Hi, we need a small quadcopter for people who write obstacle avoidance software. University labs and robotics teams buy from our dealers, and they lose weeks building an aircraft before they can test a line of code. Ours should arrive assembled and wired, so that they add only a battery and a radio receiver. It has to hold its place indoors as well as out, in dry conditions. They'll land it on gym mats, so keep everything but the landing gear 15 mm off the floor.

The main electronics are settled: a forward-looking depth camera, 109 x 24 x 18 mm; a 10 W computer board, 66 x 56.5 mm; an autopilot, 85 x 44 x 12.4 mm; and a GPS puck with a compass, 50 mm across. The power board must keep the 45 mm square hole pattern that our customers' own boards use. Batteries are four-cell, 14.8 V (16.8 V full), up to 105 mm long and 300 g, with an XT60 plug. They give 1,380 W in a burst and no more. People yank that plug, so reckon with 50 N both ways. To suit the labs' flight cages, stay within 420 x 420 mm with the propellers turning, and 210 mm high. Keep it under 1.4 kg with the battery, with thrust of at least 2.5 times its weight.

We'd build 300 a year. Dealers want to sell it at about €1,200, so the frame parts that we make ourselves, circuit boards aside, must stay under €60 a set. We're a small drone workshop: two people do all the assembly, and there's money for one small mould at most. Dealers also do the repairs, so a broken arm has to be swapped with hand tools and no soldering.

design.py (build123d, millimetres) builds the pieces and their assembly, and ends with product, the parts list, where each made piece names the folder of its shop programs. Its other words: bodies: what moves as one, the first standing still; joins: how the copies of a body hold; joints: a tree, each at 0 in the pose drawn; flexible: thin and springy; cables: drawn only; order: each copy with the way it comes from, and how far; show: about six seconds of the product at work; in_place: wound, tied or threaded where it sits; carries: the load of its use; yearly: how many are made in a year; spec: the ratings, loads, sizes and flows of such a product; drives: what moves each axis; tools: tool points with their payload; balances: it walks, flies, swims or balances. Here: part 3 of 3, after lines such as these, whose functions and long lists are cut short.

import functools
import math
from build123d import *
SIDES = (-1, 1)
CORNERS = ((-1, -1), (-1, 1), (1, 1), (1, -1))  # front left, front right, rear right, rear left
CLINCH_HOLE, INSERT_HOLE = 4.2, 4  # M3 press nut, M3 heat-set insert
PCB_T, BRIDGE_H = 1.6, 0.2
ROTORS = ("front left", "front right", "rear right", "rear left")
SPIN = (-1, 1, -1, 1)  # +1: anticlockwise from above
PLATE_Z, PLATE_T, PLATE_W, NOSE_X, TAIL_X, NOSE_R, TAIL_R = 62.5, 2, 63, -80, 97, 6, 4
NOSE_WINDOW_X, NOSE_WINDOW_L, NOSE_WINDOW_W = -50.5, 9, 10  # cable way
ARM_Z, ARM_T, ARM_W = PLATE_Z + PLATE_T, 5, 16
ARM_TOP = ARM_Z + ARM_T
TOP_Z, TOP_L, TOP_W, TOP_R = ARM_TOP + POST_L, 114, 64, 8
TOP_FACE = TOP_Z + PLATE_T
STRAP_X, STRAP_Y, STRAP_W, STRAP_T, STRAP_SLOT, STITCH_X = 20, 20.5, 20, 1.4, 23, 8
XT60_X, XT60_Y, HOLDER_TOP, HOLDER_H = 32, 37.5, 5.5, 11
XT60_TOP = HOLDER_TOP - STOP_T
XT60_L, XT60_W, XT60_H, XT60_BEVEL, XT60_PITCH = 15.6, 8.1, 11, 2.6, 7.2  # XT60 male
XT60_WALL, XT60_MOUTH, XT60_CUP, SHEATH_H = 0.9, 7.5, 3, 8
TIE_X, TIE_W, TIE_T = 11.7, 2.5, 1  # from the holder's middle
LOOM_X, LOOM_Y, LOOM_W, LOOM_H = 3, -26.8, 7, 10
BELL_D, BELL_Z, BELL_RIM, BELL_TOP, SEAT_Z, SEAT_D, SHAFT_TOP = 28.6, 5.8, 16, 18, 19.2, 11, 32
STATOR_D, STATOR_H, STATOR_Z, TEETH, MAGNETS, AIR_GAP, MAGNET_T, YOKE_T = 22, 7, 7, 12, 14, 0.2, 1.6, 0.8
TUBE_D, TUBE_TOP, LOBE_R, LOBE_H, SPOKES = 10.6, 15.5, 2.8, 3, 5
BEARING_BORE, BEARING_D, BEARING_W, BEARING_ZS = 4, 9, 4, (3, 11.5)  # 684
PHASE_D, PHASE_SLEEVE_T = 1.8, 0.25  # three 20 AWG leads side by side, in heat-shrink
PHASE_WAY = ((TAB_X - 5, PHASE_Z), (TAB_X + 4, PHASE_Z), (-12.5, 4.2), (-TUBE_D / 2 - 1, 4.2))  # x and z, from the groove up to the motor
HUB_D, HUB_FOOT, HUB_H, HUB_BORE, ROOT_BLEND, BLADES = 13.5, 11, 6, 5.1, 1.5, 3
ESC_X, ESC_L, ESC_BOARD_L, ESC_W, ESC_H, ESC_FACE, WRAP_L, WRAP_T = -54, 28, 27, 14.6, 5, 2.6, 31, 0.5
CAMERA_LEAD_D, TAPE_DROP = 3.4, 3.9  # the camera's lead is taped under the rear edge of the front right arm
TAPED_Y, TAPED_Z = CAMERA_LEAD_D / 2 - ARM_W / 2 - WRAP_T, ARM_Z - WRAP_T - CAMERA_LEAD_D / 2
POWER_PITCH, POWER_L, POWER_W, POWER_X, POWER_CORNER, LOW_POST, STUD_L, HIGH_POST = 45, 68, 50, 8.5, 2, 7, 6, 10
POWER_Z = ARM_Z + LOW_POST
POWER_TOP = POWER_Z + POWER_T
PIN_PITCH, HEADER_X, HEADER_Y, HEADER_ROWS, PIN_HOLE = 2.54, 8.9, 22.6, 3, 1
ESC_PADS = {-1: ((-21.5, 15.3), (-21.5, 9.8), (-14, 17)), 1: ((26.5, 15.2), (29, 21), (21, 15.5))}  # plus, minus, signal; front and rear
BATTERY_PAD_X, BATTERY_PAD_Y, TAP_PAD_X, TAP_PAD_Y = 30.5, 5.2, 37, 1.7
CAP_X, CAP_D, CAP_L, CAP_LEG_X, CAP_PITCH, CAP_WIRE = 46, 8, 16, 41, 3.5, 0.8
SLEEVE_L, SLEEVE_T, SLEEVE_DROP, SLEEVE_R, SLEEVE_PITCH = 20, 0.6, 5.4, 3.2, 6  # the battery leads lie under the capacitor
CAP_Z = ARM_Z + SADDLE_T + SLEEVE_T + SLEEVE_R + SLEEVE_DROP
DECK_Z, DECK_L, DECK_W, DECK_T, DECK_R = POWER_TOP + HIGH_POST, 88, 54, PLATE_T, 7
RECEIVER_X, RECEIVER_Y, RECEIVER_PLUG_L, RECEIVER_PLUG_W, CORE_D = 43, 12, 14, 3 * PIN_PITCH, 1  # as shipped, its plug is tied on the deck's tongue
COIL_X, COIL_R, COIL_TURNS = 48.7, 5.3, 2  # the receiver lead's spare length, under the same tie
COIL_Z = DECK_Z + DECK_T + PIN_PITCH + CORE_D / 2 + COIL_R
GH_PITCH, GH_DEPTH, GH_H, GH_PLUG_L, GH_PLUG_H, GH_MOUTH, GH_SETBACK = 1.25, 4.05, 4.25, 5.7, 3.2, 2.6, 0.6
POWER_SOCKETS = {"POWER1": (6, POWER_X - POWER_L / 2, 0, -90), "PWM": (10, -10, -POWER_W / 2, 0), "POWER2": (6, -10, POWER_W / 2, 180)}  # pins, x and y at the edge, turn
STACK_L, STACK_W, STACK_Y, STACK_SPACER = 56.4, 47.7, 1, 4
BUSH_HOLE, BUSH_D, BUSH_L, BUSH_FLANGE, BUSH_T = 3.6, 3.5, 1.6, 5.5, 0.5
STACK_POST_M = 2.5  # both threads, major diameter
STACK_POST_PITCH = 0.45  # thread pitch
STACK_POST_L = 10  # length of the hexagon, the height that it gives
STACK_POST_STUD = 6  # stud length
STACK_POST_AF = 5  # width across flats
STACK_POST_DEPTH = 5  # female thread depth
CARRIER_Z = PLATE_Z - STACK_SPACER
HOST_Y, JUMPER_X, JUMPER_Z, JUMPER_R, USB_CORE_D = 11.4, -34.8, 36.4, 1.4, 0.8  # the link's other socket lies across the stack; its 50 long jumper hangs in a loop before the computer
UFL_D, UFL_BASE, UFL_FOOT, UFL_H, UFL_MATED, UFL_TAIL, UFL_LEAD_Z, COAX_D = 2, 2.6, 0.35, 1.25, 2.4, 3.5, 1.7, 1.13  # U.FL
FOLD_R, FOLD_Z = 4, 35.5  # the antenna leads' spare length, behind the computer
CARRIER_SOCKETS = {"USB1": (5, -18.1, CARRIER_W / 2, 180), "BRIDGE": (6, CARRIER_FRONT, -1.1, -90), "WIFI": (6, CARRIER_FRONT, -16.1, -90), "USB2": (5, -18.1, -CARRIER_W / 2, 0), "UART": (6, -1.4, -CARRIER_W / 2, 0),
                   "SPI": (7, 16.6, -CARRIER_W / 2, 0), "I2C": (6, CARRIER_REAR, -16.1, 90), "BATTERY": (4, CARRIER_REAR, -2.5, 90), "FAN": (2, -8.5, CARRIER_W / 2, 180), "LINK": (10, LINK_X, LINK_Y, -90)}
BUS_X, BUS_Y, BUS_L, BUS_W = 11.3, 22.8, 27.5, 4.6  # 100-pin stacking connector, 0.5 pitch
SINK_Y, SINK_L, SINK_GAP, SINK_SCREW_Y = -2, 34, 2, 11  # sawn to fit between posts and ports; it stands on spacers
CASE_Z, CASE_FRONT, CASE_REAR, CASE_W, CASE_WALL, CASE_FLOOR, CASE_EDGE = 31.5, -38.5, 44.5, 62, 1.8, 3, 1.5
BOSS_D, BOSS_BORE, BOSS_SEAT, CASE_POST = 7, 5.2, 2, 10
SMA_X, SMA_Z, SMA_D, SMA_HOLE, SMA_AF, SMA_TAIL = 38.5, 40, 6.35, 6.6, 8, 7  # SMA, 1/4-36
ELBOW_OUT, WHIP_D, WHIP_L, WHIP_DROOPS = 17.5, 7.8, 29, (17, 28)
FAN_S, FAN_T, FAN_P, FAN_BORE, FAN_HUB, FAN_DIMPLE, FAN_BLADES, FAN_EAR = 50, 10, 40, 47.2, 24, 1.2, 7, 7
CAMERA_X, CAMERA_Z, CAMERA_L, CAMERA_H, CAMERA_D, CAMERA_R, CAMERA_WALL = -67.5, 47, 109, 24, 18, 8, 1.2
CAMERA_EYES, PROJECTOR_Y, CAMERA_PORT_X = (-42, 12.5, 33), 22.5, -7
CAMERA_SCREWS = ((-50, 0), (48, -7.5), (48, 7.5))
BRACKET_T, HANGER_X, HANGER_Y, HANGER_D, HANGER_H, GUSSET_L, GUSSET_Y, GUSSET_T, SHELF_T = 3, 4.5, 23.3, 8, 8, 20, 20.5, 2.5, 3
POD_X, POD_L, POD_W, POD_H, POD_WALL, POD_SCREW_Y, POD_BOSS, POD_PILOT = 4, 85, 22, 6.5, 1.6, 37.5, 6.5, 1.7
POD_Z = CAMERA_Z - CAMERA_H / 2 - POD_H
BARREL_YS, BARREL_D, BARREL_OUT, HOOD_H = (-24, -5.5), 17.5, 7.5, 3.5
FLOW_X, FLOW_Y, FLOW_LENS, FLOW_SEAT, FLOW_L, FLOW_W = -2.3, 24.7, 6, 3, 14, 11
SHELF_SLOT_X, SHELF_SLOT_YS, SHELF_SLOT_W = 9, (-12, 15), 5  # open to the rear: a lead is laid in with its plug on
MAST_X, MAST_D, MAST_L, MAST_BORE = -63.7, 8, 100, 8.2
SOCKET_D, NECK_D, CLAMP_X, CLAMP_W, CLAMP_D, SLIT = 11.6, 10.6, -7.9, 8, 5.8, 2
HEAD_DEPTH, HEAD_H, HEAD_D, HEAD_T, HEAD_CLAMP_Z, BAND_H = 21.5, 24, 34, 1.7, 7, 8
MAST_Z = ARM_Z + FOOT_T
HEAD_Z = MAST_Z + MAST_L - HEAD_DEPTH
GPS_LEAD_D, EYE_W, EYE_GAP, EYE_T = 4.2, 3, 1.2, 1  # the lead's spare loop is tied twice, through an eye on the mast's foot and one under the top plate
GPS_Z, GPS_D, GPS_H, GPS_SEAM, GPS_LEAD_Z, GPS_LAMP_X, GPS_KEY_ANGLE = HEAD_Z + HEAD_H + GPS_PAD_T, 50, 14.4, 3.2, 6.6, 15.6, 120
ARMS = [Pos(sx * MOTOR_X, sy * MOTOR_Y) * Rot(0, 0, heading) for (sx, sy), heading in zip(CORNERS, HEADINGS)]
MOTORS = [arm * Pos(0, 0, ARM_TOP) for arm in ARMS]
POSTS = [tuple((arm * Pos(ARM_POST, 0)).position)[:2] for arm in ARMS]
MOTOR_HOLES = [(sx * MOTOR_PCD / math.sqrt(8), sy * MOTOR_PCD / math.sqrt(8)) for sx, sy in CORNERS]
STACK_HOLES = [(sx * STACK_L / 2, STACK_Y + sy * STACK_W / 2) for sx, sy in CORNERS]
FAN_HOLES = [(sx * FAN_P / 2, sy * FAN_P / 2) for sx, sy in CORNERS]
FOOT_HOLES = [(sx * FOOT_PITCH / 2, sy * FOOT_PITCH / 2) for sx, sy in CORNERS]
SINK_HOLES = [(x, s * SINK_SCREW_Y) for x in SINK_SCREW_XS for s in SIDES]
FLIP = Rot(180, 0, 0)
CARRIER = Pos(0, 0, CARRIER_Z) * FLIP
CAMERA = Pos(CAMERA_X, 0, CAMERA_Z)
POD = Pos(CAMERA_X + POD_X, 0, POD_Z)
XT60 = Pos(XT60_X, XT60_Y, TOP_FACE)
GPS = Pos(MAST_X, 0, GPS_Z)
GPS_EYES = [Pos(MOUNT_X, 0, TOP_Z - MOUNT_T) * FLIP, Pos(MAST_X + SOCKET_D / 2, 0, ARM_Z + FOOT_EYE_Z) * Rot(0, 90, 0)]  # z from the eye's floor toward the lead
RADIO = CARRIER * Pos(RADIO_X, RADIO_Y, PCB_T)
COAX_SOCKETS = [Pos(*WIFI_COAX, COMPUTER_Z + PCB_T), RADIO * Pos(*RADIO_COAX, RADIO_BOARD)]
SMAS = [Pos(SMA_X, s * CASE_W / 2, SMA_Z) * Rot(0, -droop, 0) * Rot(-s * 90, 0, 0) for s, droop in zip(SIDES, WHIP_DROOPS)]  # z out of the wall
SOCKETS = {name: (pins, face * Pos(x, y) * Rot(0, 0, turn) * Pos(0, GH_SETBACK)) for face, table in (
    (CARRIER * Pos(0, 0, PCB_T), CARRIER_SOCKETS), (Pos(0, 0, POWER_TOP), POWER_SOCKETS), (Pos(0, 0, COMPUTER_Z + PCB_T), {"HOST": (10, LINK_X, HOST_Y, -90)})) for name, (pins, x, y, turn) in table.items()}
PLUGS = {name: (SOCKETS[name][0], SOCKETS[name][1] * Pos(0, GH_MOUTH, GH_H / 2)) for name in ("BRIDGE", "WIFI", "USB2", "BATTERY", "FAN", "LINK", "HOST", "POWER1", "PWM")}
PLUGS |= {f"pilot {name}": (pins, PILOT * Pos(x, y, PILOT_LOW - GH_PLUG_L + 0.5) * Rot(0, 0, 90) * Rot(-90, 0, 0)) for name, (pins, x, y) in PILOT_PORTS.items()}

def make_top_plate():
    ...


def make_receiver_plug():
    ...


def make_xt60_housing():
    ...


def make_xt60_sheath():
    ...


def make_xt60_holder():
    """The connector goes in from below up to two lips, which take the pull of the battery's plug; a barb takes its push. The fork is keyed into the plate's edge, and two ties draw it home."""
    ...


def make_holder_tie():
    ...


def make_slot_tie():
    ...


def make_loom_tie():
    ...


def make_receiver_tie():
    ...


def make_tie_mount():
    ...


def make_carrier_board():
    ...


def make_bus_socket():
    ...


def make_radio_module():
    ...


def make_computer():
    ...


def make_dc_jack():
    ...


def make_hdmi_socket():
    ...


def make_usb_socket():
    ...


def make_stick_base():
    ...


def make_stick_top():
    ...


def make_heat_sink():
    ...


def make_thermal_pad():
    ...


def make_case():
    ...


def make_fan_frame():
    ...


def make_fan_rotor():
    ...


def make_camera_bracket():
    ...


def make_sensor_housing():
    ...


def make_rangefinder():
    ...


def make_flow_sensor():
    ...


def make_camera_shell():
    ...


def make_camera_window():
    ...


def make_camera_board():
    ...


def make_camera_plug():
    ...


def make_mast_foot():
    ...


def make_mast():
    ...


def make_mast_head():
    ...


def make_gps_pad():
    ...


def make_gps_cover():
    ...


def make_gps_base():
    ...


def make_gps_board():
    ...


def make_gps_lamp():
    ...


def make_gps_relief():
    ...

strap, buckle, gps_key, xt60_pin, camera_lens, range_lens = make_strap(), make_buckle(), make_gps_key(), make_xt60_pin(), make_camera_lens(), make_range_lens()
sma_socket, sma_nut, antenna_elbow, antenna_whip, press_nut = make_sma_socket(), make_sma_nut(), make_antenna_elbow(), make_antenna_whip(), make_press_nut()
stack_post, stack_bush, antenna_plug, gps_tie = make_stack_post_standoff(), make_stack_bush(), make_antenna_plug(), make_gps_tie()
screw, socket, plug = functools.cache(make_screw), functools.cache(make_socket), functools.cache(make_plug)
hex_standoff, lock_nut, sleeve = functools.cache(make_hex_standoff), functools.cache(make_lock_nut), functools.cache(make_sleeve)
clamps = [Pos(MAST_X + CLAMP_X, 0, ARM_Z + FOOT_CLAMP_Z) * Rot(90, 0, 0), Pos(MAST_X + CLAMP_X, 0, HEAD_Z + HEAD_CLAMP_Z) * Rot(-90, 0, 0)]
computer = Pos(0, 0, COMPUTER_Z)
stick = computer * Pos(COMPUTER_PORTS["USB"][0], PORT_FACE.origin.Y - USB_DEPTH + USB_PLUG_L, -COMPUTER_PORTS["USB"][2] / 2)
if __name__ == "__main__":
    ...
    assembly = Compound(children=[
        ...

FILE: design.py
        Pos(RECEIVER_X, RECEIVER_Y, DECK_Z + DECK_T) * make_receiver_plug(),  # Receiver plug-1
        Pos(COIL_X, RECEIVER_Y, DECK_Z + DECK_T) * make_receiver_tie(),  # Receiver tie-1
        *[place * socket(2) for pins, place in SOCKETS.values() if pins == 2],  # Socket GH2
        *[place * socket(4) for pins, place in SOCKETS.values() if pins == 4],  # Socket GH4
        *[place * socket(5) for pins, place in SOCKETS.values() if pins == 5],  # Socket GH5
        *[place * socket(6) for pins, place in SOCKETS.values() if pins == 6],  # Socket GH6
        *[place * socket(7) for pins, place in SOCKETS.values() if pins == 7],  # Socket GH7
        *[place * socket(10) for pins, place in SOCKETS.values() if pins == 10],  # Socket GH10
        *[place * plug(2) for pins, place in PLUGS.values() if pins == 2],  # Plug GH2
        *[place * plug(4) for pins, place in PLUGS.values() if pins == 4],  # Plug GH4
        *[place * plug(5) for pins, place in PLUGS.values() if pins == 5],  # Plug GH5
        *[place * plug(6) for pins, place in PLUGS.values() if pins == 6],  # Plug GH6
        *[place * plug(10) for pins, place in PLUGS.values() if pins == 10],  # Plug GH10
        Pos(LOOM_X, LOOM_Y, DECK_Z + DECK_T) * make_loom_tie(),  # Loom tie-1
        Pos(0, 0, TOP_Z) * make_top_plate(),  # Top plate-1
        *[Pos(x, y, TOP_FACE) * screw("button", 3, 8) for x, y in POSTS],  # Top screw
        *[Pos(s * STRAP_X, 0, TOP_FACE) * strap for s in SIDES],  # Battery strap
        *[Pos(s * STRAP_X, 0, TOP_FACE) * buckle for s in SIDES],  # Strap buckle
        XT60 * make_xt60_holder(),  # XT60 holder-1
        XT60 * make_xt60_housing(),  # XT60 housing-1
        *[XT60 * Pos(s * XT60_PITCH / 2, 0) * xt60_pin for s in SIDES],  # XT60 pin
        XT60 * make_xt60_sheath(),  # XT60 sheath-1
        Pos(XT60_X + TIE_X, 0, TOP_FACE) * make_holder_tie(),  # Holder tie-1
        Pos(XT60_X - TIE_X, 0, TOP_FACE) * make_slot_tie(),  # Slot tie-1
        *[Pos(x, y, ARM_Z) * stack_bush for x, y in STACK_HOLES],  # Stack bush
        *[Pos(x, y, ARM_Z + BUSH_T) * screw("button", 2.5, 12) for x, y in STACK_HOLES],  # Stack screw
        *[Pos(x, y, CARRIER_Z) * hex_standoff(2.5, STACK_SPACER, 4.5, STACK_SPACER) for x, y in STACK_HOLES],  # Stack spacer
        CARRIER * make_carrier_board(),  # Carrier board-1
        CARRIER * Pos(BUS_X, BUS_Y, PCB_T) * make_bus_socket(),  # Bus socket-1
        RADIO * make_radio_module(),  # Radio module-1
        *[place * antenna_plug for place in COAX_SOCKETS],  # Antenna plug
        *[computer * Pos(x, y, PCB_T) * stack_post for x, y in STACK_HOLES],  # Stack post
        computer * make_computer(),  # Computer-1
        computer * make_dc_jack(),  # Computer DC jack-1
        computer * make_hdmi_socket(),  # Computer HDMI socket-1
        computer * make_usb_socket(),  # Computer USB socket-1
        computer * Pos(0, SINK_Y, -SINK_GAP) * make_thermal_pad(),  # Thermal pad-1
        *[computer * Pos(x, y + SINK_Y) * sleeve(4, 2.2, -SINK_GAP, 0) for x, y in SINK_HOLES],  # Sink spacer
        computer * Pos(0, SINK_Y, -SINK_GAP) * make_heat_sink(),  # Heat sink-1
        *[computer * Pos(x, y + SINK_Y, PCB_T) * screw("pan", 2, 6) for x, y in SINK_HOLES],  # Sink screw
        *[computer * Pos(x, y, -CASE_POST) * hex_standoff(STACK_POST_M, CASE_POST, STACK_POST_AF, CASE_POST) for x, y in STACK_HOLES],  # Case post
        Pos(0, 0, CASE_Z) * make_case(),  # Computer case-1
        *[Pos(x, y, CASE_Z + BOSS_SEAT) * FLIP * screw("button", 2.5, 6) for x, y in STACK_HOLES],  # Case screw
        *[Pos(x, y, CASE_Z) * FLIP * sleeve(INSERT_HOLE, 3, -CASE_FLOOR, 0) for x, y in FAN_HOLES],  # Fan insert
        Pos(0, 0, CASE_Z) * FLIP * make_fan_frame(),  # Fan frame-1
        Pos(0, 0, CASE_Z) * FLIP * make_fan_rotor(),  # Fan rotor-1
        *[Pos(x, y, CASE_Z - FAN_EAR) * FLIP * screw("pan", 3, 10) for x, y in FAN_HOLES],  # Fan screw
        *[place * sma_socket for place in SMAS],  # SMA socket
        *[place * sma_nut for place in SMAS],  # SMA nut
        *[place * antenna_elbow for place in SMAS],  # Antenna elbow
        *[place * Pos(0, 0, ELBOW_OUT) * Rot(0, -90, 0) * antenna_whip for place in SMAS],  # Antenna whip
        stick * make_stick_base(),  # Boot stick base-1
        stick * make_stick_top(),  # Boot stick top-1
        CAMERA * make_camera_bracket(),  # Camera bracket-1
        *[Pos(CAMERA_X + HANGER_X, s * HANGER_Y, PLATE_Z) * sleeve(INSERT_HOLE, 3, -4, 0) for s in SIDES],  # Bracket insert
        *[Pos(CAMERA_X + HANGER_X, s * HANGER_Y, ARM_Z) * screw("button", 3, 6) for s in SIDES],  # Bracket screw
        CAMERA * make_camera_shell(),  # Camera shell-1
        CAMERA * make_camera_board(),  # Camera board-1
        *[CAMERA * Pos(0, y, 0) * Rot(0, -90, 0) * camera_lens for y in CAMERA_EYES],  # Camera lens
        CAMERA * make_camera_window(),  # Camera window-1
        *[CAMERA * Pos(BRACKET_T, y, z) * Rot(0, 90, 0) * screw("button", 2.5, 6) for y, z in CAMERA_SCREWS],  # Camera screw
        CAMERA * Pos(CAMERA_PORT_X, CAMERA_L / 2, 0) * Rot(-90, 0, 0) * make_camera_plug(),  # Camera plug-1
        POD * make_sensor_housing(),  # Sensor housing-1
        POD * make_rangefinder(),  # Rangefinder-1
        *[POD * Pos(0, y) * range_lens for y in BARREL_YS],  # Rangefinder lens
        POD * Pos(FLOW_X, FLOW_Y) * make_flow_sensor(),  # Flow sensor-1
        *[POD * Pos(0, s * POD_SCREW_Y, 2) * FLIP * screw("pan", 2.2, 9.5) for s in SIDES],  # Housing screw
        Pos(MAST_X, 0, ARM_Z) * make_mast_foot(),  # Mast foot-1
        *[Pos(MAST_X + x, y, PLATE_Z) * FLIP * screw("button", 3, 10) for x, y in FOOT_HOLES],  # Mast foot screw
        *[Pos(MAST_X + x, y, MAST_Z) * lock_nut(3, 5.5, 2.4, 4) for x, y in FOOT_HOLES],  # Mast foot nut
        Pos(MAST_X, 0, MAST_Z) * make_mast(),  # Mast-1
        Pos(MAST_X, 0, HEAD_Z) * make_mast_head(),  # Mast head-1
        *[place * Pos(0, 0, CLAMP_W / 2) * screw("cap", 2.5, 12) for place in clamps],  # Clamp screw
        *[place * Pos(0, 0, -CLAMP_W / 2) * FLIP * Rot(0, 0, 30) * lock_nut(2.5, 5, 2, 2.75) for place in clamps],  # Clamp nut
        Pos(MAST_X, 0, HEAD_Z + HEAD_H) * make_gps_pad(),  # GPS pad-1
        GPS * make_gps_base(),  # GPS base-1
        GPS * make_gps_board(),  # GPS board-1
        GPS * make_gps_cover(),  # GPS cover-1
        GPS * Pos(GPS_LAMP_X, 0) * make_gps_lamp(),  # GPS lamp-1
        *[GPS * Rot(0, 0, s * GPS_KEY_ANGLE) * gps_key for s in SIDES],  # GPS key
        GPS * Pos(GPS_D / 2, 0, GPS_LEAD_Z) * Rot(0, 90, 0) * make_gps_relief(),  # GPS strain relief-1
        GPS_EYES[0] * make_tie_mount(),  # Tie mount-1
        *[place * gps_tie for place in GPS_EYES],  # GPS tie
    ])


# ---- Wiring


def lead(d, colour, *points):
    """A cable on the frame through these points."""
    way = [Vector(point) for point in points]
    heading = [(way[min(k + 1, len(way) - 1)] - way[max(k - 1, 0)]).normalized() for k in range(len(way))]
    return {"d": d, "finish": f"{colour} plastic", "through": [["frame", list(point), list(direction)] for point, direction in zip(way, heading)]}


def loom(*points):
    """A twisted loom: its red supply core, and its black cores."""
    way = [Vector(point) for point in points]
    red, black = [], []
    for k, point in enumerate(way):
        along = (way[min(k + 1, len(way) - 1)] - way[max(k - 1, 0)]).normalized()
        aside = along.cross(Vector(0.3, 0.2, 1)).normalized().rotate(Axis((0, 0, 0), along), 130 * k)
        red.append(point + aside * 0.9)
        black.append(point - aside * 0.5)
    return [lead(1.1, "red", *red), lead(1.9, "black", *black)]  # the black cores are drawn as one


def on_arm(k, *points):
    return [tuple((ARMS[k] * Pos(point)).position) for point in points]


def tail(name):
    """Where the wires leave a plug."""
    return tuple((PLUGS[name][1] * Pos(0, -GH_PLUG_L, 0)).position)


def controller_leads(k):
    """Supply and signal from the power board to one controller, and its three phases to the motor."""
    sx, sy = CORNERS[k]
    pad, start, face = [(x, sy * y) for x, y in ESC_PADS[sx]], ESC_X - 13.4, ARM_TOP + ESC_FACE

    def route(on_the_arm, in_the_bay):
        return on_arm(k, *[(u, sy * v, z) for u, v, z in on_the_arm]) + [(x, sy * y, z) for x, y, z in in_the_bay]

    if sx > 0:
        red = route([(start, -4, face + 0.8), (-72, -3.8, 73.6), (-82, 1, 73.2), (-92, 6, 73.2), (-100, 8.2, 75), (-108, 10.5, 76)], [])
        black = route([(start, 4, face + 0.8), (-72, 3.8, 73.5), (-82, 6, 73.2), (-93, 9.8, 74.2), (-101, 12, 75.8)], [])
        spare = [(43, 21.5, 78.5), (50, 20, 80), (54.5, 15, 80.5), (50.5, 9.5, 80.5), (42, 7.8, 80.5), (31, 10.5, 80)] if sy < 0 else [(37, 24, 77.8), (30, 18.2, 78.6)]
        white = route([(start, 0, face + 0.9), (-72, -0.6, 73.6), (-82, 2.2, 75), (-92, 5.8, 75.9)], [*spare, (24, 15, 78)])
    else:
        red = route([(start, -4, face + 0.8), (-72, -4.3, 73.6), (-83, -6, 74.6), (-93, -7.6, 75)], [(-32, 21, 75.2), (-25.5, 16, 74.7)])
        black = route([(start, 4, face + 0.8), (-72, 3.4, 73.4), (-82, -1, 72), (-93, -4.6, 71.8)], [(-35, 17.5, 72.8), (-27, 11, 74.6)])
        white = route([(start, 0, face + 0.9), (-72, -0.8, 73.6), (-83, -3.6, 75.6), (-93, -4.6, 76.6)], [(-32, 18, 77.6), (-22, 15.5, 77.4), (-16.5, 16.6, 74.9)])
    (x0, z0), (x1, z1), (x2, z2), (x3, z3) = PHASE_WAY
    ramp = [(x1 + (x2 - x1) * share, z1 + (z2 - z1) * share) for share in (0.2, 0.8)]
    sleeved = [(x0 - 3.5, z0 + 1.3), (x0, z0), (x0 + 2, z0), (x1 - 3, z1), (x1 - 1.2, z1), *ramp, (x2 + 1.5, z2), (x3, z3)]
    phases = [lead(PHASE_D, "black", *on_arm(k, (ESC_X + 13.4, 3.6 * n, face + 0.8), (-38, 3.2 * n, face + 0.8), *[(x, PHASE_D * n, ARM_TOP + z) for x, z in sleeved])) for n in (-1, 0, 1)]
    return [lead(2.4, "red", *red, (*pad[0], POWER_TOP + 1.2)), lead(2.4, "black", *black, (*pad[1], POWER_TOP + 1.2)), lead(1.8, "white", *white, (*pad[2], POWER_TOP + 0.9)), *phases]


def bay_loom(port, column, row, *onward):
    """From a port of the autopilot over its left side and through the tie."""
    x, y, z = tail(f"pilot {port}")
    y_tie, z_tie = LOOM_Y + 1.6 - 3.2 * column, DECK_Z + DECK_T + 2.9 + 3.1 * row
    over = [(x, y, z), (x + 0.5, y - 2.5, z + 2.9), (x + 1, -21.5, z + 2.8), (x + 0.5, y_tie - 1, z - 0.5)]
    along = [((x + LOOM_X) / 2 + 2, y_tie - 0.6, z_tie + 1)] * (x > 15)
    return loom(*over, *along, (LOOM_X + 2.2, y_tie, z_tie), (LOOM_X - 2.2, y_tie, z_tie), *onward)


def to_nose(column, row):
    """On from the tie, round the deck's edge and in behind the front left standoff."""
    y, z = -29.2 - 2.2 * column, 78.5 + 1.4 * row
    return [(-8, y + 0.5, z + 8.5), (-18, y - 0.5, z + 3.5), (-28, y + 1.5, z - 0.5), (-35 - column, -20, z - 0.5), (-41, -11 + column, z - 1)]


def down_nose(dx, y):
    return [(NOSE_WINDOW_X + dx / 2 + 3, y - 1, 71.5), (NOSE_WINDOW_X + dx, y, 66), (NOSE_WINDOW_X + dx, y, 61)]


def battery_lead(side, colour, *loop):
    """From the connector, inside the rear right standoff and through the capacitor's sleeve to its pad."""
    pin, y, z = (XT60_X - side * XT60_PITCH / 2, XT60_Y), side * SLEEVE_PITCH / 2, CAP_Z - SLEEVE_DROP
    base = TOP_FACE + XT60_TOP - XT60_H
    return lead(3.6, colour, (*pin, base - XT60_CUP), (*pin, base - SHEATH_H - 0.5), *loop, (CAP_X + SLEEVE_L, y, z), (CAP_X + 2, y, z), (CAP_LEG_X, 4.8 * side, z + 0.3), (BATTERY_PAD_X, BATTERY_PAD_Y * side, POWER_TOP + 1.8))


def carrier_lead(side, colour, core):
    """One of the two 26 AWG cores of each pole, from under the power board through the tail window to its pin. The red pair crosses behind the black one, to pins 1 and 2."""
    x, y, z = tail("BATTERY")
    pin, pad, bow = y + (core / 2 - side) * GH_PITCH, side * TAP_PAD_Y + core / 2, 52 - 1.5 * side
    return lead(1, colour, (TAP_PAD_X, pad, POWER_Z), (TAP_PAD_X + 2.5, pad, 68.2), (bow - 5.5, pad, 67.5), (bow, (pad + pin) / 2, 63.5), (bow - 1, pin, 56.5), (x, pin, z))


def receiver_lead(core, colour, contact):
    """One core from its contact in the autopilot's RC input, through the tied coil on the deck's tongue to the receiver's plug."""
    x, y, z = tail("pilot RC")
    start, rise = (contact - 3) * GH_PITCH, 2.7 if core else 4.3  # the red core crosses over the signal's, to the middle of the receiver's plug
    lane, pitch, top, plug_z = RECEIVER_Y + core * GH_PITCH, 3 * GH_PITCH, COIL_Z + COIL_R, DECK_Z + DECK_T + PIN_PITCH / 2
    coil = [(COIL_X + COIL_R * math.sin(k * math.pi / 3), lane + pitch * (k / 6 - COIL_TURNS / 2), COIL_Z + COIL_R * math.cos(k * math.pi / 3)) for k in range(6 * COIL_TURNS + 1)]
    pin, end = RECEIVER_Y + core * PIN_PITCH, RECEIVER_X + RECEIVER_PLUG_L
    return lead(CORE_D, colour, (x, y + start, z), (x + 2.3, y + (start + core * GH_PITCH) / 2 + 1.2, z + rise), (x + 6.5, lane - 7.5, top + 1.5), *coil,
                (end - 0.5, lane + 2.5, top - 3.3), (end + 4, lane + 0.5, plug_z + 4.6), (end + 3, pin, plug_z + 1), (end, pin, plug_z))


def jumper_core(n):
    """One of the USB link's ten cores: out of the carrier's plug, gathered with half a twist into a loop that hangs before the computer, and up to the computer's plug."""
    (x, start, high), (_, end, low) = tail("LINK"), tail("HOST")
    pin, loop = (n - 4.5) * GH_PITCH, []
    for k, (y, z, slope) in enumerate(((start, 8.4, 0), (start + 2.6, 2.4, 45), (0, 0, 90), (end - 3.2, 1.2, 125), (end - 0.4, 4.3, 165))):
        angle = math.radians((-1) ** n * 18 * (n + 0.5) + 45 * k)
        across = -JUMPER_R * math.cos(angle)
        loop.append((JUMPER_X + JUMPER_R * math.sin(angle), y + across * math.cos(math.radians(slope)), JUMPER_Z + z + across * math.sin(math.radians(slope))))
    return lead(USB_CORE_D, "black", (x, start + pin, high), (x - 2.3, start + pin, high - 1.1), (JUMPER_X, start + 0.8 * pin, high - 4), *loop,
                (JUMPER_X, end + 0.8 * pin, low - 3.6), (x - 2.3, end + pin, low - 1), (x, end + pin, low))


def fold(x, y, z, way):
    """Half a turn of a coaxial lead, upward from this point and bulging along y."""
    return [(x, y + way * FOLD_R * math.sin(k * math.pi / 4), z + FOLD_R * (1 - math.cos(k * math.pi / 4))) for k in range(5)]


def antenna_lead(k, *folds):
    """From an SMA socket, in folds behind the computer, to its plug."""
    tip = [tuple((COAX_SOCKETS[k] * Pos(UFL_TAIL + out, 0, UFL_LEAD_Z)).position) for out in (1.5, 0)]
    return lead(COAX_D, "black", *[tuple((SMAS[k] * Pos(0, 0, -CASE_WALL - SMA_TAIL - out)).position) for out in (0, 3)], *folds, *tip)


def in_eye(k, way):
    """The GPS lead's way through one of its ties."""
    x, y, z = (GPS_EYES[k] * Pos(0, 0, EYE_GAP + EYE_T + GPS_LEAD_D / 2)).position
    return [(x, y + s * way * TIE_W / 2, z) for s in SIDES]


def camera_core(pin, colour):
    """One core of the camera's cable, from the end of its jacket to the carrier's plug."""
    x, y, z = tail("USB2")
    along = (pin - 2) * GH_PITCH
    return lead(USB_CORE_D, colour, (-25 + 0.4 * along, 35, 63.7 + 0.5 * along), (-21 + 0.8 * along, 35.6, 60 + 0.3 * along), (x + along, y + 2.5, z + 1.7), (x + along, y, z))


def copies(name, *numbers):
    return [f"{name}-{number}" for number in numbers]


def four(name):
    return copies(name, 1, 2, 3, 4)


def put(names, way=(0, 0, 1), travel=20):
    return {"put": [names] if isinstance(names, str) else names, "from": list(way), "travel": travel}


def connectors(kind, table):
    """The copy's name of each socket or plug."""
    names = {}
    for key, (pins, _) in table.items():
        names[key] = f"{kind} GH{pins}-{sum(name.startswith(f'{kind} GH{pins}-') for name in names.values()) + 1}"
    return names


def plug_in(*keys):
    return [put(PLUG_NAMES[key], tuple(PLUGS[key][1].y_axis.direction * -1), 4) for key in keys]


def rotor_parts(k):
    return [*copies("Motor bearing inner ring", 2 * k + 1, 2 * k + 2), *copies("Motor magnet", *range(MAGNETS * k + 1, MAGNETS * (k + 1) + 1)),
            *[f"Motor {part}-{k + 1}" for part in ("shaft", "end screw", "bell", "flux ring")]]


def stator_parts(k):
    return [*copies("Motor bearing outer ring", 2 * k + 1, 2 * k + 2), *[f"Motor {part}-{k + 1}" for part in ("base", "stator", "winding", "lead sleeve")]]


def leg_steps(k):
    left = ARMS[k].y_axis.direction
    screws = range(6 * k + 1, 6 * k + 7)
    return [put(f"Leg plate-{2 * k + 1}", -left, 8), put(copies("Leg standoff", 3 * k + 1, 3 * k + 2, 3 * k + 3), left, 25), put(copies("Leg screw", *screws[:3]), -left, 10),
            put(f"Foot-{k + 1}", left, 20), put(f"Leg plate-{2 * k + 2}", left, 8), put(copies("Leg screw", *screws[3:]), left, 10)]


def thread(d, pitch, start, end, male=False):
    return {"male": male, "d": d, "pitch": pitch, "from": list(start), "to": list(end)}


def unit(name, **parts):
    """The pieces of one bought unit: material, finish, grams and threads of each."""
    return {part.replace("_", " "): {"bought": name, "material": material, "finish": finish, "grams": grams} | ({"threads": threads} if threads else {})
            for part, (material, finish, grams, *threads) in parts.items()}


def made(folder, material, finish):
    return {"folder": folder, "material": material, "finish": finish}


SOCKET_NAMES, PLUG_NAMES = connectors("Socket", SOCKETS), connectors("Plug", PLUGS)
PROPELLERS = ("Propeller CW-1", "Propeller CCW-1", "Propeller CW-2", "Propeller CCW-2")
CARBON, BLACK, SMOKE, NICKEL, BELOW = "#2e2e30 plastic", "black plastic", "#96826e plastic", "nickel", (0, 0, -1)

product = {
    "name": "Vision development quadcopter",
    "yearly": 300,
    "pieces": {
        "Main plate": made("main_plate", "phenolic laminate", CARBON),
        "Arm": made("arm", "phenolic laminate", CARBON),
        "Leg plate": made("leg_plate", "phenolic laminate", CARBON),
        "Top plate": made("top_plate", "phenolic laminate", CARBON),
        "Deck": made("deck", "phenolic laminate", CARBON),
        "Mast": made("mast", "phenolic laminate", CARBON),
        "Leg standoff": made("leg_standoff", "aluminium 6061-T6", "black anodised"),
        "Body standoff": made("body_standoff", "aluminium 6061-T6", "black anodised"),
        "Heat sink": made("heat_sink", "aluminium 6063-T6", "black anodised"),
        "Foot": made("foot", "TPU", "black rubber"),
        "Computer case": made("computer_case", "PETG", "#343436 plastic"),
        "Camera bracket": made("camera_bracket", "PETG", BLACK),
        "Sensor housing": made("sensor_housing", "PETG", BLACK),
        "XT60 holder": made("xt60_holder", "PA12", BLACK),
        "Mast foot": made("mast_foot", "PA12", BLACK),
        "Mast head": made("mast_head", "PA12", BLACK),
        "Capacitor saddle": made("capacitor_saddle", "foam", "black foam"),
        "GPS pad": made("gps_pad", "foam", "dark grey foam"),
        "Thermal pad": made("thermal_pad", "silicone", "light grey silicone"),
        "Power board": made("power_board", "FR4", BLACK),
        "Carrier board": made("carrier_board", "FR4", BLACK),
        # A unit that is sold with leads has their mass in its grams
        **unit("brushless racing motor 2207, 1750 rpm/V, one-piece bell, hollow M5 shaft",
               Motor_base=("aluminium 7075", "aluminium", 2.3, *[thread(3, 0.5, (x, y, 0), (x, y, LOBE_H)) for x, y in MOTOR_HOLES]),
               Motor_stator=("silicon steel", "dark grey steel", 7.8), Motor_winding=("copper", "copper", 5.6), Motor_lead_sleeve=("polyolefin", BLACK, 0.1),
               Motor_bearing_outer_ring=("bearing steel", "steel", 0.7), Motor_bearing_inner_ring=("bearing steel", "steel", 0.3),
               Motor_shaft=("steel", "steel", 2.5, thread(5, 0.8, (0, 0, SEAT_Z + 3), (0, 0, SHAFT_TOP), True), thread(3, 0.5, (0, 0, BEARING_ZS[0]), (0, 0, BEARING_ZS[0] + 5))),
               Motor_end_screw=("steel", "steel", 0.4, thread(3, 0.5, (0, 0, 0), (0, 0, -4), True)),
               Motor_bell=("aluminium 7075", "aluminium", 3.5), Motor_flux_ring=("steel", "steel", 4.8), Motor_magnet=("neodymium alloy", NICKEL, 0.38)),
        **unit("propeller 6 x 3, three blades, 5 mm bore, clockwise", Propeller_CW=("PC", SMOKE, 4.5)),  # both hands are translucent
        **unit("propeller 6 x 3, three blades, 5 mm bore, anticlockwise", Propeller_CCW=("PC", SMOKE, 4.5)),
        **unit("flanged lock nut M5, nylon insert", Propeller_nut=("steel", "#6b625c steel", 2, thread(5, 0.8, (0, 0, 0), (0, 0, 6.5)))),
        **unit("brushless speed controller 20 A, 30 A burst, 2 to 4 cells, supply current limit set to 18 A, with leads", Speed_controller=("FR4", "dark green plastic", 7.5), Controller_sleeve=("polyolefin", BLACK, 0.5)),
        **unit("cloth harness tape 32 wide", Arm_wrap=("fabric", "black fabric", 0.8), Camera_lead_tape=("fabric", "black fabric", 0.9)),
        **unit("autopilot 6C in plastic case, 5 V 3 W, 84.8 x 44 x 12.4", Autopilot_case=("ABS", "#303032 plastic", 6.5), Autopilot_cover=("ABS", "#303032 plastic", 6), Autopilot_board=("FR4", "dark green plastic", 22.5)),
        **unit("reclosable mushroom-head tape 25 wide, nylon, self-adhesive, 2 thick closed", Deck_pad=("PA6", BLACK, 0.2), Autopilot_pad=("PA6", BLACK, 0.2)),
        **unit("servo plug, 3 pins, 2.54 mm pitch, crimped on its leads", Receiver_plug=("PBT", BLACK, 1)),
        **unit("GPS module M8N with compass, lamp, buzzer and safety button, 5 V 0.7 W, with lead", GPS_base=("ABS", BLACK, 2.4), GPS_cover=("ABS", "#323234 plastic", 3.6), GPS_board=("FR4", "dark green plastic", 25.5),
               GPS_lamp=("PC", "light grey plastic", 0.15), GPS_key=("PC", "grey plastic", 0.05), GPS_strain_relief=("PVC", BLACK, 0.3)),
        **unit("single-board computer, x86 1.92 GHz, 4 GB, 5 V 10 W, 66 x 56.5", Computer=("FR4", "dark blue plastic", 38), Computer_DC_jack=("PBT", BLACK, 1.8),
               Computer_HDMI_socket=("steel", NICKEL, 1.6), Computer_USB_socket=("steel", NICKEL, 1.8)),
        **unit("axial fan with brushless motor, 50 x 50 x 10, 5 V 0.75 W, 18 m3/h", Fan_frame=("PBT", BLACK, 13), Fan_rotor=("PBT", "#2c2c2e plastic", 7)),
        **unit("stereo depth camera with dot projector, USB 5 V 2 W, 109 x 24 x 18",
               Camera_shell=("aluminium", "aluminium", 24, *[thread(2.5, 0.45, (0, y, z), (-4.6, y, z)) for y, z in CAMERA_SCREWS]),
               Camera_board=("FR4", "dark green plastic", 20), Camera_lens=("glass", "#27403a plastic", 1.2), Camera_window=("glass", "#17090b plastic", 5.4)),
        **unit("infrared time-of-flight rangefinder 0.17 to 8 m, 5 V 0.5 W", Rangefinder=("ABS", BLACK, 8), Rangefinder_lens=("acrylic", "#26262a plastic", 0.6)),
        **unit("optical flow sensor, serial, 5 V 0.1 W", Flow_sensor=("FR4", "dark grey plastic", 0.7)),
        **unit("USB 2.0 memory stick", Boot_stick_base=("ABS", BLACK, 2), Boot_stick_top=("ABS", "#d0243c plastic", 1.2)),
        **unit("USB-C plug, moulded on 120 of cable", Camera_plug=("PVC", BLACK, 6)),
        **unit("stub antenna 2.4 GHz, SMA elbow", Antenna_elbow=("brass", "gold", 4.6, thread(SMA_D, 0.706, (0, 0, 3.5), (0, 0, 8))), Antenna_whip=("TPE", BLACK, 1.6)),
        **unit("coaxial plug U.FL, crimped on its lead", Antenna_plug=("brass", "gold", 0.05)),
        **unit("WiFi module ESP32-C3-WROOM-02U with U.FL socket, 3.3 V", Radio_module=("FR4", NICKEL, 1.6)),
        **unit("SMA bulkhead socket with 120 of 1.13 coaxial lead", SMA_socket=("brass", "gold", 3.4, thread(SMA_D, 0.706, (0, 0, -1), (0, 0, 8), True))),
        **unit("SMA panel nut 1/4-36 with washer", SMA_nut=("brass", "gold", 0.5, thread(SMA_D, 0.706, (0, 0, 0), (0, 0, 2.2)))),
        **unit("battery connector XT60 male with sheath, 60 A, 100 A burst", XT60_housing=("PA6", "#f2a516 plastic", 0.8), XT60_pin=("brass", "gold", 1), XT60_sheath=("PA6", "#3c3c40 plastic", 0.9)),
        **unit("electrolytic capacitor 470 uF 25 V in heat-shrink sleeve, legs insulated", Capacitor=("aluminium", BLACK, 1.4), Capacitor_sleeve=("polyolefin", BLACK, 0.6),
               Capacitor_leg_sleeve=("polyolefin", BLACK, 0.02)),
        **unit("hook-and-loop battery strap 20 x 220 with buckle", Battery_strap=("fabric", "#28282a fabric", 5), Strap_buckle=("steel", NICKEL, 1)),
        **unit("pin header 3x8, 2.54 mm pitch, angled", Servo_header_bar=("PBT", BLACK, 0.5), Servo_header_pins=("brass", "gold", 1.6)),
        **unit("pin header 3x6, 2.54 mm pitch, angled", Capture_header_bar=("PBT", BLACK, 0.4), Capture_header_pins=("brass", "gold", 1.2)),
        **unit("stacking socket, 100 pins, 0.5 mm pitch", Bus_socket=("LCP", "ivory plastic", 1)),
        **{f"Socket GH{n}": {"bought": f"latching socket JST GH, {n} pins", "material": "PA6", "finish": "ivory plastic", "grams": 0.04 * n + 0.08} for n in (2, 4, 5, 6, 7, 10)},
        **{f"Plug GH{n}": {"bought": f"latching plug JST GH, {n} pins, crimped on its leads", "material": "PBT", "finish": "white plastic", "grams": 0.18 * n} for n in (2, 4, 5, 6, 10)},

        **unit("male-female hexagon standoff M3 x 7 + 6, nylon", Low_post=("pa66", BLACK, 0.2, thread(3, 0.5, (0, 0, 0), (0, 0, 5)), thread(3, 0.5, (0, 0, LOW_POST), (0, 0, LOW_POST + STUD_L), True))),
        **unit("hexagon standoff M3 x 10, female-female, nylon", High_post=("pa66", BLACK, 0.2, thread(3, 0.5, (0, 0, 0), (0, 0, HIGH_POST)))),
        **unit("male-female hexagon standoff M2.5 x 10 + 6, 5 across flats, brass",  # its stud pilots the computer onto the stacking socket
               Stack_post=("brass", "brass", 1.87, thread(STACK_POST_M, STACK_POST_PITCH, (0, 0, -1.5 * STACK_POST_PITCH), (0, 0, -STACK_POST_STUD), True),
                           thread(STACK_POST_M, STACK_POST_PITCH, (0, 0, STACK_POST_L), (0, 0, STACK_POST_L - STACK_POST_DEPTH)))),
        **unit("hexagon standoff M2.5 x 10, female-female, 5 across flats, brass", Case_post=("brass", "brass", 1.4, thread(2.5, 0.45, (0, 0, 0), (0, 0, CASE_POST)))),
        **unit("round spacer 4 x 2, bore 2.2, brass", Sink_spacer=("brass", "brass", 0.15)),
        **unit("hexagon standoff M2.5 x 4, female-female, 4.5 across flats, nylon", Stack_spacer=("pa66", BLACK, 0.06, thread(2.5, 0.45, (0, 0, 0), (0, 0, STACK_SPACER)))),  # makes a stud of its screw
        **unit("insulating shoulder washer M2.5, flange 5.5 x 0.5, shoulder 3.5 x 1.6, nylon", Stack_bush=("pa66", BLACK, 0.02)),
        **unit("self-adhesive cable tie mount 12.5 x 12.5, nylon", Tie_mount=("pa66", BLACK, 0.3)),
        **{name: {"bought": "cable tie 2.5 x 100, nylon, 80 N", "material": "pa66", "finish": BLACK, "grams": 0.3, "flexible": True} for name in ("Holder tie", "Slot tie", "Loom tie", "Receiver tie", "GPS tie")},
        **{name: {"bought": size, "material": "steel", "finish": NICKEL} for name, size in {
            "Root screw": "ISO10642 M3x10", "Arm screw": "ISO7380 M3x12", "Leg screw": "ISO7380 M3x8", "Motor screw": "ISO4762 M3x8", "Post screw": "ISO7380 M3x6", "Top screw": "ISO7380 M3x8",
            "Stack screw": "ISO7380 M2.5x12", "Sink screw": "ISO7045 M2x6", "Deck screw": "ISO10642 M3x6", "Fan screw": "ISO7045 M3x10", "Bracket screw": "ISO7380 M3x6",
            "Camera screw": "ISO7380 M2.5x6", "Housing screw": "TAPPING 2.2x9.5", "Mast foot screw": "ISO7380 M3x10", "Mast foot nut": "ISO10511 M3", "Clamp screw": "ISO4762 M2.5x12",
            "Clamp nut": "ISO10511 M2.5", "Press nut": "CLINCH M3"}.items()},
        "Case screw": {"bought": "ISO7380 M2.5x6", "material": "steel", "finish": "blackened steel"},
        "Fan insert": {"bought": "INSERT M3x3"},
        "Bracket insert": {"bought": "INSERT M3x4"},
    },
    "bodies": {"frame": ["Main plate-1"], **{f"{name} rotor": [*rotor_parts(k), PROPELLERS[k], f"Propeller nut-{k + 1}"] for k, name in enumerate(ROTORS)}, "fan rotor": ["Fan rotor-1"]},
    "joins": [
        *[[nut, "Main plate-1", "press"] for nut in four("Press nut")],  # their knurled shanks broach into the plate, and are drawn at the hole's size
        *[[insert, "Computer case-1", "press"] for insert in four("Fan insert")],  # knurled and melted in
        *[[insert, "Camera bracket-1", "press"] for insert in copies("Bracket insert", 1, 2)],  # knurled and melted in
        *[[f"Foot-{k}", f"Leg standoff-{3 * k}", "press"] for k in (1, 2, 3, 4)],
        *[[f"Motor shaft-{k}", f"Motor bell-{k}", "press"] for k in (1, 2, 3, 4)],
        *[[f"Arm wrap-{k}", f"{other}-{k}", "glue"] for k in (1, 2, 3, 4) for other in ("Arm", "Controller sleeve")], ["Camera lead tape-1", "Arm wrap-2", "glue"],
        *[[SOCKET_NAMES[key], "Carrier board-1", "solder"] for key in CARRIER_SOCKETS],
        *[[SOCKET_NAMES[key], "Power board-1", "solder"] for key in POWER_SOCKETS],
        *[[name, SOCKET_NAMES.get(key, "Autopilot board-1"), "press"] for key, name in PLUG_NAMES.items()],  # each has a thumb latch
        *[[part, "Power board-1", "solder"] for part in ("Servo header pins-1", "Capture header pins-1", "Capacitor-1")],
        *[[f"{header} header bar-1", f"{header} header pins-1", "press"] for header in ("Servo", "Capture")],
        ["Radio module-1", "Carrier board-1", "solder"], ["Antenna plug-1", "Computer-1", "press"], ["Antenna plug-2", "Radio module-1", "press"],  # each plug clicks over its socket's bead
        ["Receiver tie-1", "Deck-1", "tie"], ["Receiver tie-1", "Receiver plug-1", "tie"], ["Tie mount-1", "Top plate-1", "glue"], ["GPS tie-1", "Tie mount-1", "tie"], ["GPS tie-2", "Mast foot-1", "tie"],
        ["Bus socket-1", "Carrier board-1", "solder"], [SOCKET_NAMES["HOST"], "Computer-1", "solder"], ["Thermal pad-1", "Heat sink-1", "glue"],  # the pad holds by its own tack
        *[[f"{pad} pad-{k}", other, "glue"] for k in (1, 2) for pad, other in (("Deck", "Deck-1"), ("Autopilot", "Autopilot case-1"))],
        ["Capacitor saddle-1", "Main plate-1", "glue"], ["Capacitor saddle-1", "Capacitor sleeve-1", "glue"], ["GPS pad-1", "Mast head-1", "glue"], ["GPS pad-1", "GPS base-1", "glue"],
        ["Mast foot-1", "Mast-1", "clamp"], ["Mast head-1", "Mast-1", "clamp"],
        ["XT60 housing-1", "XT60 holder-1", "snap"], *[[tie, other, "tie"] for tie in ("Holder tie-1", "Slot tie-1") for other in ("XT60 holder-1", "Top plate-1")],
        *[[f"Computer {port}-1", "Computer-1", "solder"] for port in ("DC jack", "HDMI socket", "USB socket")],
        *[[strap, "Top plate-1", "tie"] for strap in copies("Battery strap", 1, 2)],  # threaded through two slots and closed by hook and loop
        ["Boot stick base-1", "Computer USB socket-1", "press"], ["Camera plug-1", "Camera shell-1", "press"],  # held by their sockets' springs
        ["Flow sensor-1", "Sensor housing-1", "glue"],
    ],
    "joints": [
        *[{"name": name, "type": "hinge", "on": "frame", "moves": f"{name} rotor", "at": list(place.position), "axis": [0, 0, spin]} for name, place, spin in zip(ROTORS, MOTORS, SPIN)],
        {"name": "fan", "type": "hinge", "on": "frame", "moves": "fan rotor", "at": [0, 0, CASE_Z - FAN_T / 2], "axis": [0, 0, -1]},  # clockwise from above: it blows up into the fins
    ],
    # 1750 rpm/V is 0.0055 N m/A: 0.10 N m at 18 A in the motor, 0.16 at 30 A, 25,900 rpm unloaded at 14.8 V
    # A controller takes 18 A from the battery at most; it gives the motor 30 A only while it speeds up, under three fifths of the voltage
    # A rotor hovers at 11,500 rpm on 0.03 N m; flat out it lifts about 9.3 N at 14.8 V, and up to 12 N on a full battery
    "drives": [
        *[{"joint": name, "by": [f"Motor stator-{k + 1}", f"Motor bell-{k + 1}"], "rated": 0.1, "peak": 0.16, "speed": 25900 * 6, "brake": False} for k, name in enumerate(ROTORS)],
        {"joint": "fan", "by": ["Fan frame-1", "Fan rotor-1"], "rated": 0.001, "peak": 0.002, "speed": 5000 * 6, "brake": False},
    ],
    "tools": [{"on": "Top plate-1", "at": [0, 0, TOP_FACE], "payload_kg": 0.3}],  # the user's battery
    "carries": [{"on": ["Top plate-1"], "newtons": 13}],
    "balances": True,  # it flies
    # Rails
    #   Battery, 14.8 V (16.8 full): 15 A in a hover, and in a burst 4 x 18 + 1.5 + 0.5 = 74 A, within the XT60's 100 A and the 12 AWG leads; the power board's shunts and planes bear 4 x 30 A
    #   Each motor, 18 A, 30 A peak: its controller on the arm; red and black supply leads, a white signal lead, three black phase leads; no brake or encoder
    #   5.2 V 3 A from the power board's first converter: POWER1 loom to the autopilot; the second converter feeds the spare POWER2
    #   Battery to the carrier, 1.5 A behind a 2 A fuse: two red cores (pins 1, 2) and two black (3, 4) through the tail window; its converter gives 5 V 4 A, and each port has a resettable fuse
    #   5 V from a bench adapter in the computer's jack: it feeds computer and carrier only, since a 5 A Schottky diode before the carrier's converter blocks the way back to the battery's rail
    #   Autopilot: PWM loom to the power board, TELEM1 to the carrier's WiFi, TELEM2 to its serial bridge, TELEM3 to the flow sensor, GPS2 to the rangefinder
    #   Stop: RC input, 5 V 0.1 A, with a three-core lead that reaches the tail tray, for the receiver of the user's radio, whose switches take over from the computer or kill the motor outputs
    #   GPS1: the puck with its safety button, which holds the motor outputs off until it is pressed
    #   Depth camera, 5 V 0.4 A: USB cable to the carrier, and ten cores on to the computer. Fan, 5 V 0.15 A: the carrier's FAN socket. Antennas: coaxial leads to computer and radio module
    "cables": [
        battery_lead(1, "red", (30.5, 36, 85.5), (37.5, 29, 80.6), (46, 21, 78), (57, 17.5, 76.6), (68, 13.5, 76.2), (73.5, 8, 76.2), (71.5, 3.6, 76.3)),
        battery_lead(-1, "black", (37.3, 35.5, 87), (41.8, 28.6, 83.2), (47.5, 20.8, 81.8), (58, 16.5, 80.6), (69, 12, 80.2), (75, 4, 79.6), (72, -2.4, 77)),
        *[receiver_lead(core, colour, contact) for core, colour, contact in ((-1, "black", 2), (0, "red", 1), (1, "black", 5))],  # RC input: 1 is 5 V, 2 the signal, 5 ground; 3 and 4 stay empty
        *[cable for k in range(4) for cable in controller_leads(k)],
        *[carrier_lead(side, colour, core) for side, colour in zip(SIDES, ("red", "black")) for core in SIDES],
        *bay_loom("TELEM1", 0, 2, *to_nose(0, 2), *down_nose(2.2, 2.4), (-47.5, 8, 56), (-44.5, 15, 54.8), tail("WIFI")),
        *bay_loom("TELEM2", 1, 2, *to_nose(1, 2), *down_nose(2.2, -2.4), (-45.5, 0.5, 55.5), tail("BRIDGE")),
        *bay_loom("PWM", 1, 0, (-4, -30.5, 86), (-9, -33.5, 80), (-10, -31.5, 75.8), tail("PWM")),
        *bay_loom("POWER", 0, 0, *to_nose(0, 0)[:4], (-36, -9, 77), (-34, -1.5, 75.4), tail("POWER1")),
        *bay_loom("TELEM3", 1, 1, *to_nose(1, 1), *down_nose(-2.2, 2.4), (-56, 10, 50), (CAMERA_X + SHELF_SLOT_X, SHELF_SLOT_YS[1], 40), (CAMERA_X + SHELF_SLOT_X, SHELF_SLOT_YS[1], 34.5), (-61.5, 17.4, 32.6)),
        *bay_loom("GPS2", 0, 1, *to_nose(0, 1), *down_nose(-2.2, -2.4), (-56, -8, 50), (CAMERA_X + SHELF_SLOT_X, SHELF_SLOT_YS[0], 41), (CAMERA_X + SHELF_SLOT_X, SHELF_SLOT_YS[0], POD_Z + POD_H)),
        # Between puck, ties and plug, each span of the GPS lead is shorter than the way over a blade's tip
        lead(GPS_LEAD_D, "black", *[(MAST_X + x, 0, GPS_Z + GPS_LEAD_Z) for x in (20.5, 27, 31.5)], (-29.6, 0, 176.2), (-26.8, 0, 170.5), (-26.8, -0.5, 159), (-32, -5, 143), (-46, -11.5, 124.5), (-58, -15, 112), (-59.8, -14, 104), (-54, -8.5, 99.8),
             *in_eye(0, 1), (-50.2, 8, 99), (-50, 16.5, 95.5), (-49.5, 20.5, 87.5), (-51, 16.5, 79.5), (-53.2, 8, 76.7), *in_eye(1, -1), (-52.8, -7.5, 77.6), (-48.5, -16.5, 80.5), (-41, -25, 80.5), (-35, -30.5, 83), (-26, -30, 90), (-15, -27.5, 98),
             (-7, -23.5, 101.8), (-1, -16, 101.8), tail("pilot GPS1")),
        # On both sides of its tape, the camera's lead is shorter than the way over a blade's tip
        lead(CAMERA_LEAD_D, "black", (CAMERA_X + CAMERA_PORT_X, CAMERA_L / 2 + 23.5, CAMERA_Z),
             *on_arm(1, (-29, -4.5, 48), (-24, -3, 54), (-27, -3.8, 60.5), *[(ESC_X + share * WRAP_L, TAPED_Y, TAPED_Z) for share in (0.6, 0.5, 0, -0.5, -0.6)]),
             (-46, 40.2, 62.8), (-37, 35.6, 64.2), (-28.5, 35, 64.6), (-24.5, 35, 63.2)),
        *[camera_core(pin, colour) for pin, colour in enumerate(("red", "white", "green", "black"))],
        *[lead(1.1, colour, tuple(Vector(tail("FAN")) + Vector(0.6 * s, 0, 0)), (-7.5 + 0.6 * s, -34.8, 53.3), (-4 + 0.6 * s, -33, 49), (-1.5 + 0.6 * s, -32, 44), (-1 + 0.6 * s, -32, 35), (-1 + 0.6 * s, -30.5, 30.3), (0.6 * s, -FAN_S / 2, 30.3))
          for s, colour in zip(SIDES, ("black", "red"))],
        # Each coaxial lead is 120 long, so that its SMA socket goes in and out with the case 60 off its place
        antenna_lead(0, (37, -13, 39), (34.2, -4, 36), *fold(33.8, 15, FOLD_Z, 1), *fold(35.5, -10, FOLD_Z + 2 * FOLD_R, -1), (36, 3, 49.8), (35.8, 9.5, 48.8), (34.3, 13.1, 48.8), (31, 14.5, 48.7)),
        antenna_lead(1, (39.5, 13, 39), (41, 4, 36), *fold(41.2, -18.5, FOLD_Z, -1), *fold(41.2, 19, FOLD_Z + 2 * FOLD_R, 1), (41.2, 14, 51.4), (40.2, 10.6, 51.9), (38, 9, 53.2)),
        *[jumper_core(n) for n in range(10)],
    ],
    "order": [
        {"put": ["Main plate-1"]}, put(four("Press nut"), BELOW), put(four("Arm")), put(four("Root screw")), put(four("Body standoff")), put(four("Arm screw"), BELOW),
        put(four("Low post")), put(four("Post screw"), BELOW), put(four("Stack bush")), put(four("Stack screw")), put(four("Stack spacer"), BELOW), put("Capacitor saddle-1"),
        {"group": "mast", "steps": [{"put": ["Mast foot-1"]}, put("Mast-1"), put("Clamp screw-1", (0, -1, 0), 14), put("Clamp nut-1", (0, 1, 0), 6)]},
        put("@mast"), *[put(f"Mast foot nut-{k}", (0, s, 0), 8) for k, s in enumerate(SIDES, 1)], put(copies("Mast foot nut", 3, 4)), put(four("Mast foot screw"), BELOW),
        # Power board, controllers, motors and XT60 are soldered together on the bench, the board on a preheater. The tails are trimmed, the harness is tested, and it is laid in as one
        {"group": "power", "steps": [{"put": ["Power board-1"]}, put([SOCKET_NAMES[key] for key in POWER_SOCKETS]), put(["Servo header bar-1", "Servo header pins-1"]),
                                     put(["Capture header bar-1", "Capture header pins-1"]), put(["Capacitor-1", "Capacitor sleeve-1", *copies("Capacitor leg sleeve", 1, 2)])]},
        {"group": "connector", "steps": [{"put": ["XT60 holder-1"]}, put(["XT60 housing-1", "XT60 pin-1", "XT60 pin-2", "XT60 sheath-1"], BELOW)]},
        put("@power", travel=40), *[put([f"Speed controller-{k}", f"Controller sleeve-{k}"]) for k in (1, 2, 3, 4)], *[put(stator_parts(k) + rotor_parts(k)) for k in range(4)],
        put(four("High post")), put(copies("Motor screw", *range(1, 17)), BELOW), *[{"put": [wrap], "in_place": "wound"} for wrap in four("Arm wrap")],
        *[step for k in range(4) for step in leg_steps(k)],
        {"group": "carrier", "steps": [{"put": ["Carrier board-1"]}, put([SOCKET_NAMES[key] for key in CARRIER_SOCKETS] + ["Bus socket-1", "Radio module-1"], BELOW)]},
        # Both antenna plugs are pressed on while the boards lie open; their SMA sockets hang on the leads until the case comes
        put("@carrier", BELOW), put(four("Stack post"), BELOW), put("Antenna plug-2", BELOW),
        {"group": "board", "steps": [{"put": ["Computer-1", "Computer DC jack-1", "Computer HDMI socket-1", "Computer USB socket-1"]}, put(SOCKET_NAMES["HOST"])]},
        {"group": "computer", "steps": [{"put": ["Heat sink-1"]}, put("Thermal pad-1"), put(four("Sink spacer")), put("@board"), put(four("Sink screw")), put("Antenna plug-1"), *plug_in("HOST")]},
        # The jumper is plugged into the carrier, and unlatched again, with the computer held 25 under its place
        *plug_in("LINK"), put("@computer", BELOW, 25), put(four("Case post"), BELOW),
        # The case is held 60 under its place while the SMA sockets go into its walls; the leads fold in behind the computer as it closes
        {"group": "case", "steps": [{"put": ["Computer case-1"]}, put(four("Fan insert"), BELOW),
                                    *[step for k, s in enumerate(SIDES, 1) for step in ({"put": [f"SMA socket-{k}"], "path": [[0, -12 * s, 0], [0, 0, 40]]}, put(f"SMA nut-{k}", (0, s, 0), 12))]]},
        put("@case", BELOW, 60), put(four("Case screw"), BELOW), put(["Fan frame-1", "Fan rotor-1"], BELOW), put(four("Fan screw"), BELOW),
        *[put([f"Antenna elbow-{k}", f"Antenna whip-{k}"], (0, s, 0), 8) for k, s in enumerate(SIDES, 1)],
        put(["Boot stick base-1", "Boot stick top-1"], (0, 1, 0), 14), *plug_in("BRIDGE", "WIFI", "USB2", "BATTERY", "FAN"),
        {"group": "sensors", "steps": [{"put": ["Sensor housing-1"]}, put(["Rangefinder-1", *copies("Rangefinder lens", 1, 2)]), put("Flow sensor-1")]},
        {"group": "nose", "steps": [{"put": ["Camera bracket-1"]}, put(copies("Bracket insert", 1, 2)),
                                    put(["Camera shell-1", "Camera board-1", "Camera window-1", *copies("Camera lens", 1, 2, 3)], (-1, 0, 0)), put(copies("Camera screw", 1, 2, 3), (1, 0, 0)),
                                    put("Camera plug-1", (0, 1, 0), 10), put("@sensors", BELOW), put(copies("Housing screw", 1, 2), BELOW)]},
        put("@nose", BELOW, 30), put(copies("Bracket screw", 1, 2)), {"put": ["Camera lead tape-1"], "in_place": "wound"},
        *plug_in("POWER1", "PWM"), put("Deck-1", travel=30), put(four("Deck screw")), *[put([f"Deck pad-{k}", f"Autopilot pad-{k}"]) for k in (1, 2)],
        put(["Autopilot case-1", "Autopilot board-1", "Autopilot cover-1"], travel=25),
        put([name for key, name in PLUG_NAMES.items() if key.startswith("pilot")], travel=10), put("Receiver plug-1"), *[{"put": [tie], "in_place": "tied"} for tie in ("Loom tie-1", "Receiver tie-1", "GPS tie-2")],
        {"group": "top", "steps": [{"put": ["Top plate-1"]}, put("Tie mount-1", BELOW), *[{"put": [f"Battery strap-{k}", f"Strap buckle-{k}"], "in_place": "threaded"} for k in (1, 2)]]},
        put("@top", travel=30), {"put": ["GPS tie-1"], "in_place": "tied"}, put(four("Top screw")), put("@connector", (0, 1, 0), 8), *[{"put": [tie], "in_place": "tied"} for tie in ("Holder tie-1", "Slot tie-1")],
        put("Mast head-1"), put("Clamp screw-2", (0, 1, 0), 14), put("Clamp nut-2", (0, -1, 0), 6),
        put("GPS pad-1"), put(["GPS base-1", "GPS board-1", "GPS cover-1", "GPS lamp-1", "GPS key-1", "GPS key-2", "GPS strain relief-1"]),
        put(list(PROPELLERS)), put(four("Propeller nut")),
    ],
    "show": [
        {"move": {"fan": 360}, "seconds": 0.6},
        {"move": {**{name: 360 for name in ROTORS}, "fan": 1080}, "seconds": 1.4, "steady": True},  # armed, idling
        {"move": {**{name: 1800 for name in ROTORS}, "fan": 2160}, "seconds": 2, "steady": True},  # take-off thrust
        {"move": {**{name: 3240 + 360 * spin for name, spin in zip(ROTORS, SPIN)}, "fan": 3240}, "seconds": 2, "steady": True},  # one diagonal pair faster: yaw
    ],
    "spec": {"grams": 893 + 4 * 4.5, "volts": 14.8, "watts": 1380, "mates": [["Power board-1", "holes 45"]],
             "loads": [{"on": propeller, "newtons": 13, "way": [0, 0, 1], "at": list((place * Pos(0, 0, SEAT_Z + HUB_H)).position)} for propeller, place in zip(PROPELLERS, MOTORS)]
             + [{"on": "XT60 housing-1", "newtons": 50, "way": [0, 0, s], "at": [XT60_X, XT60_Y, TOP_FACE + XT60_TOP]} for s in SIDES]},  # the battery's plug, pushed in and pulled out
}
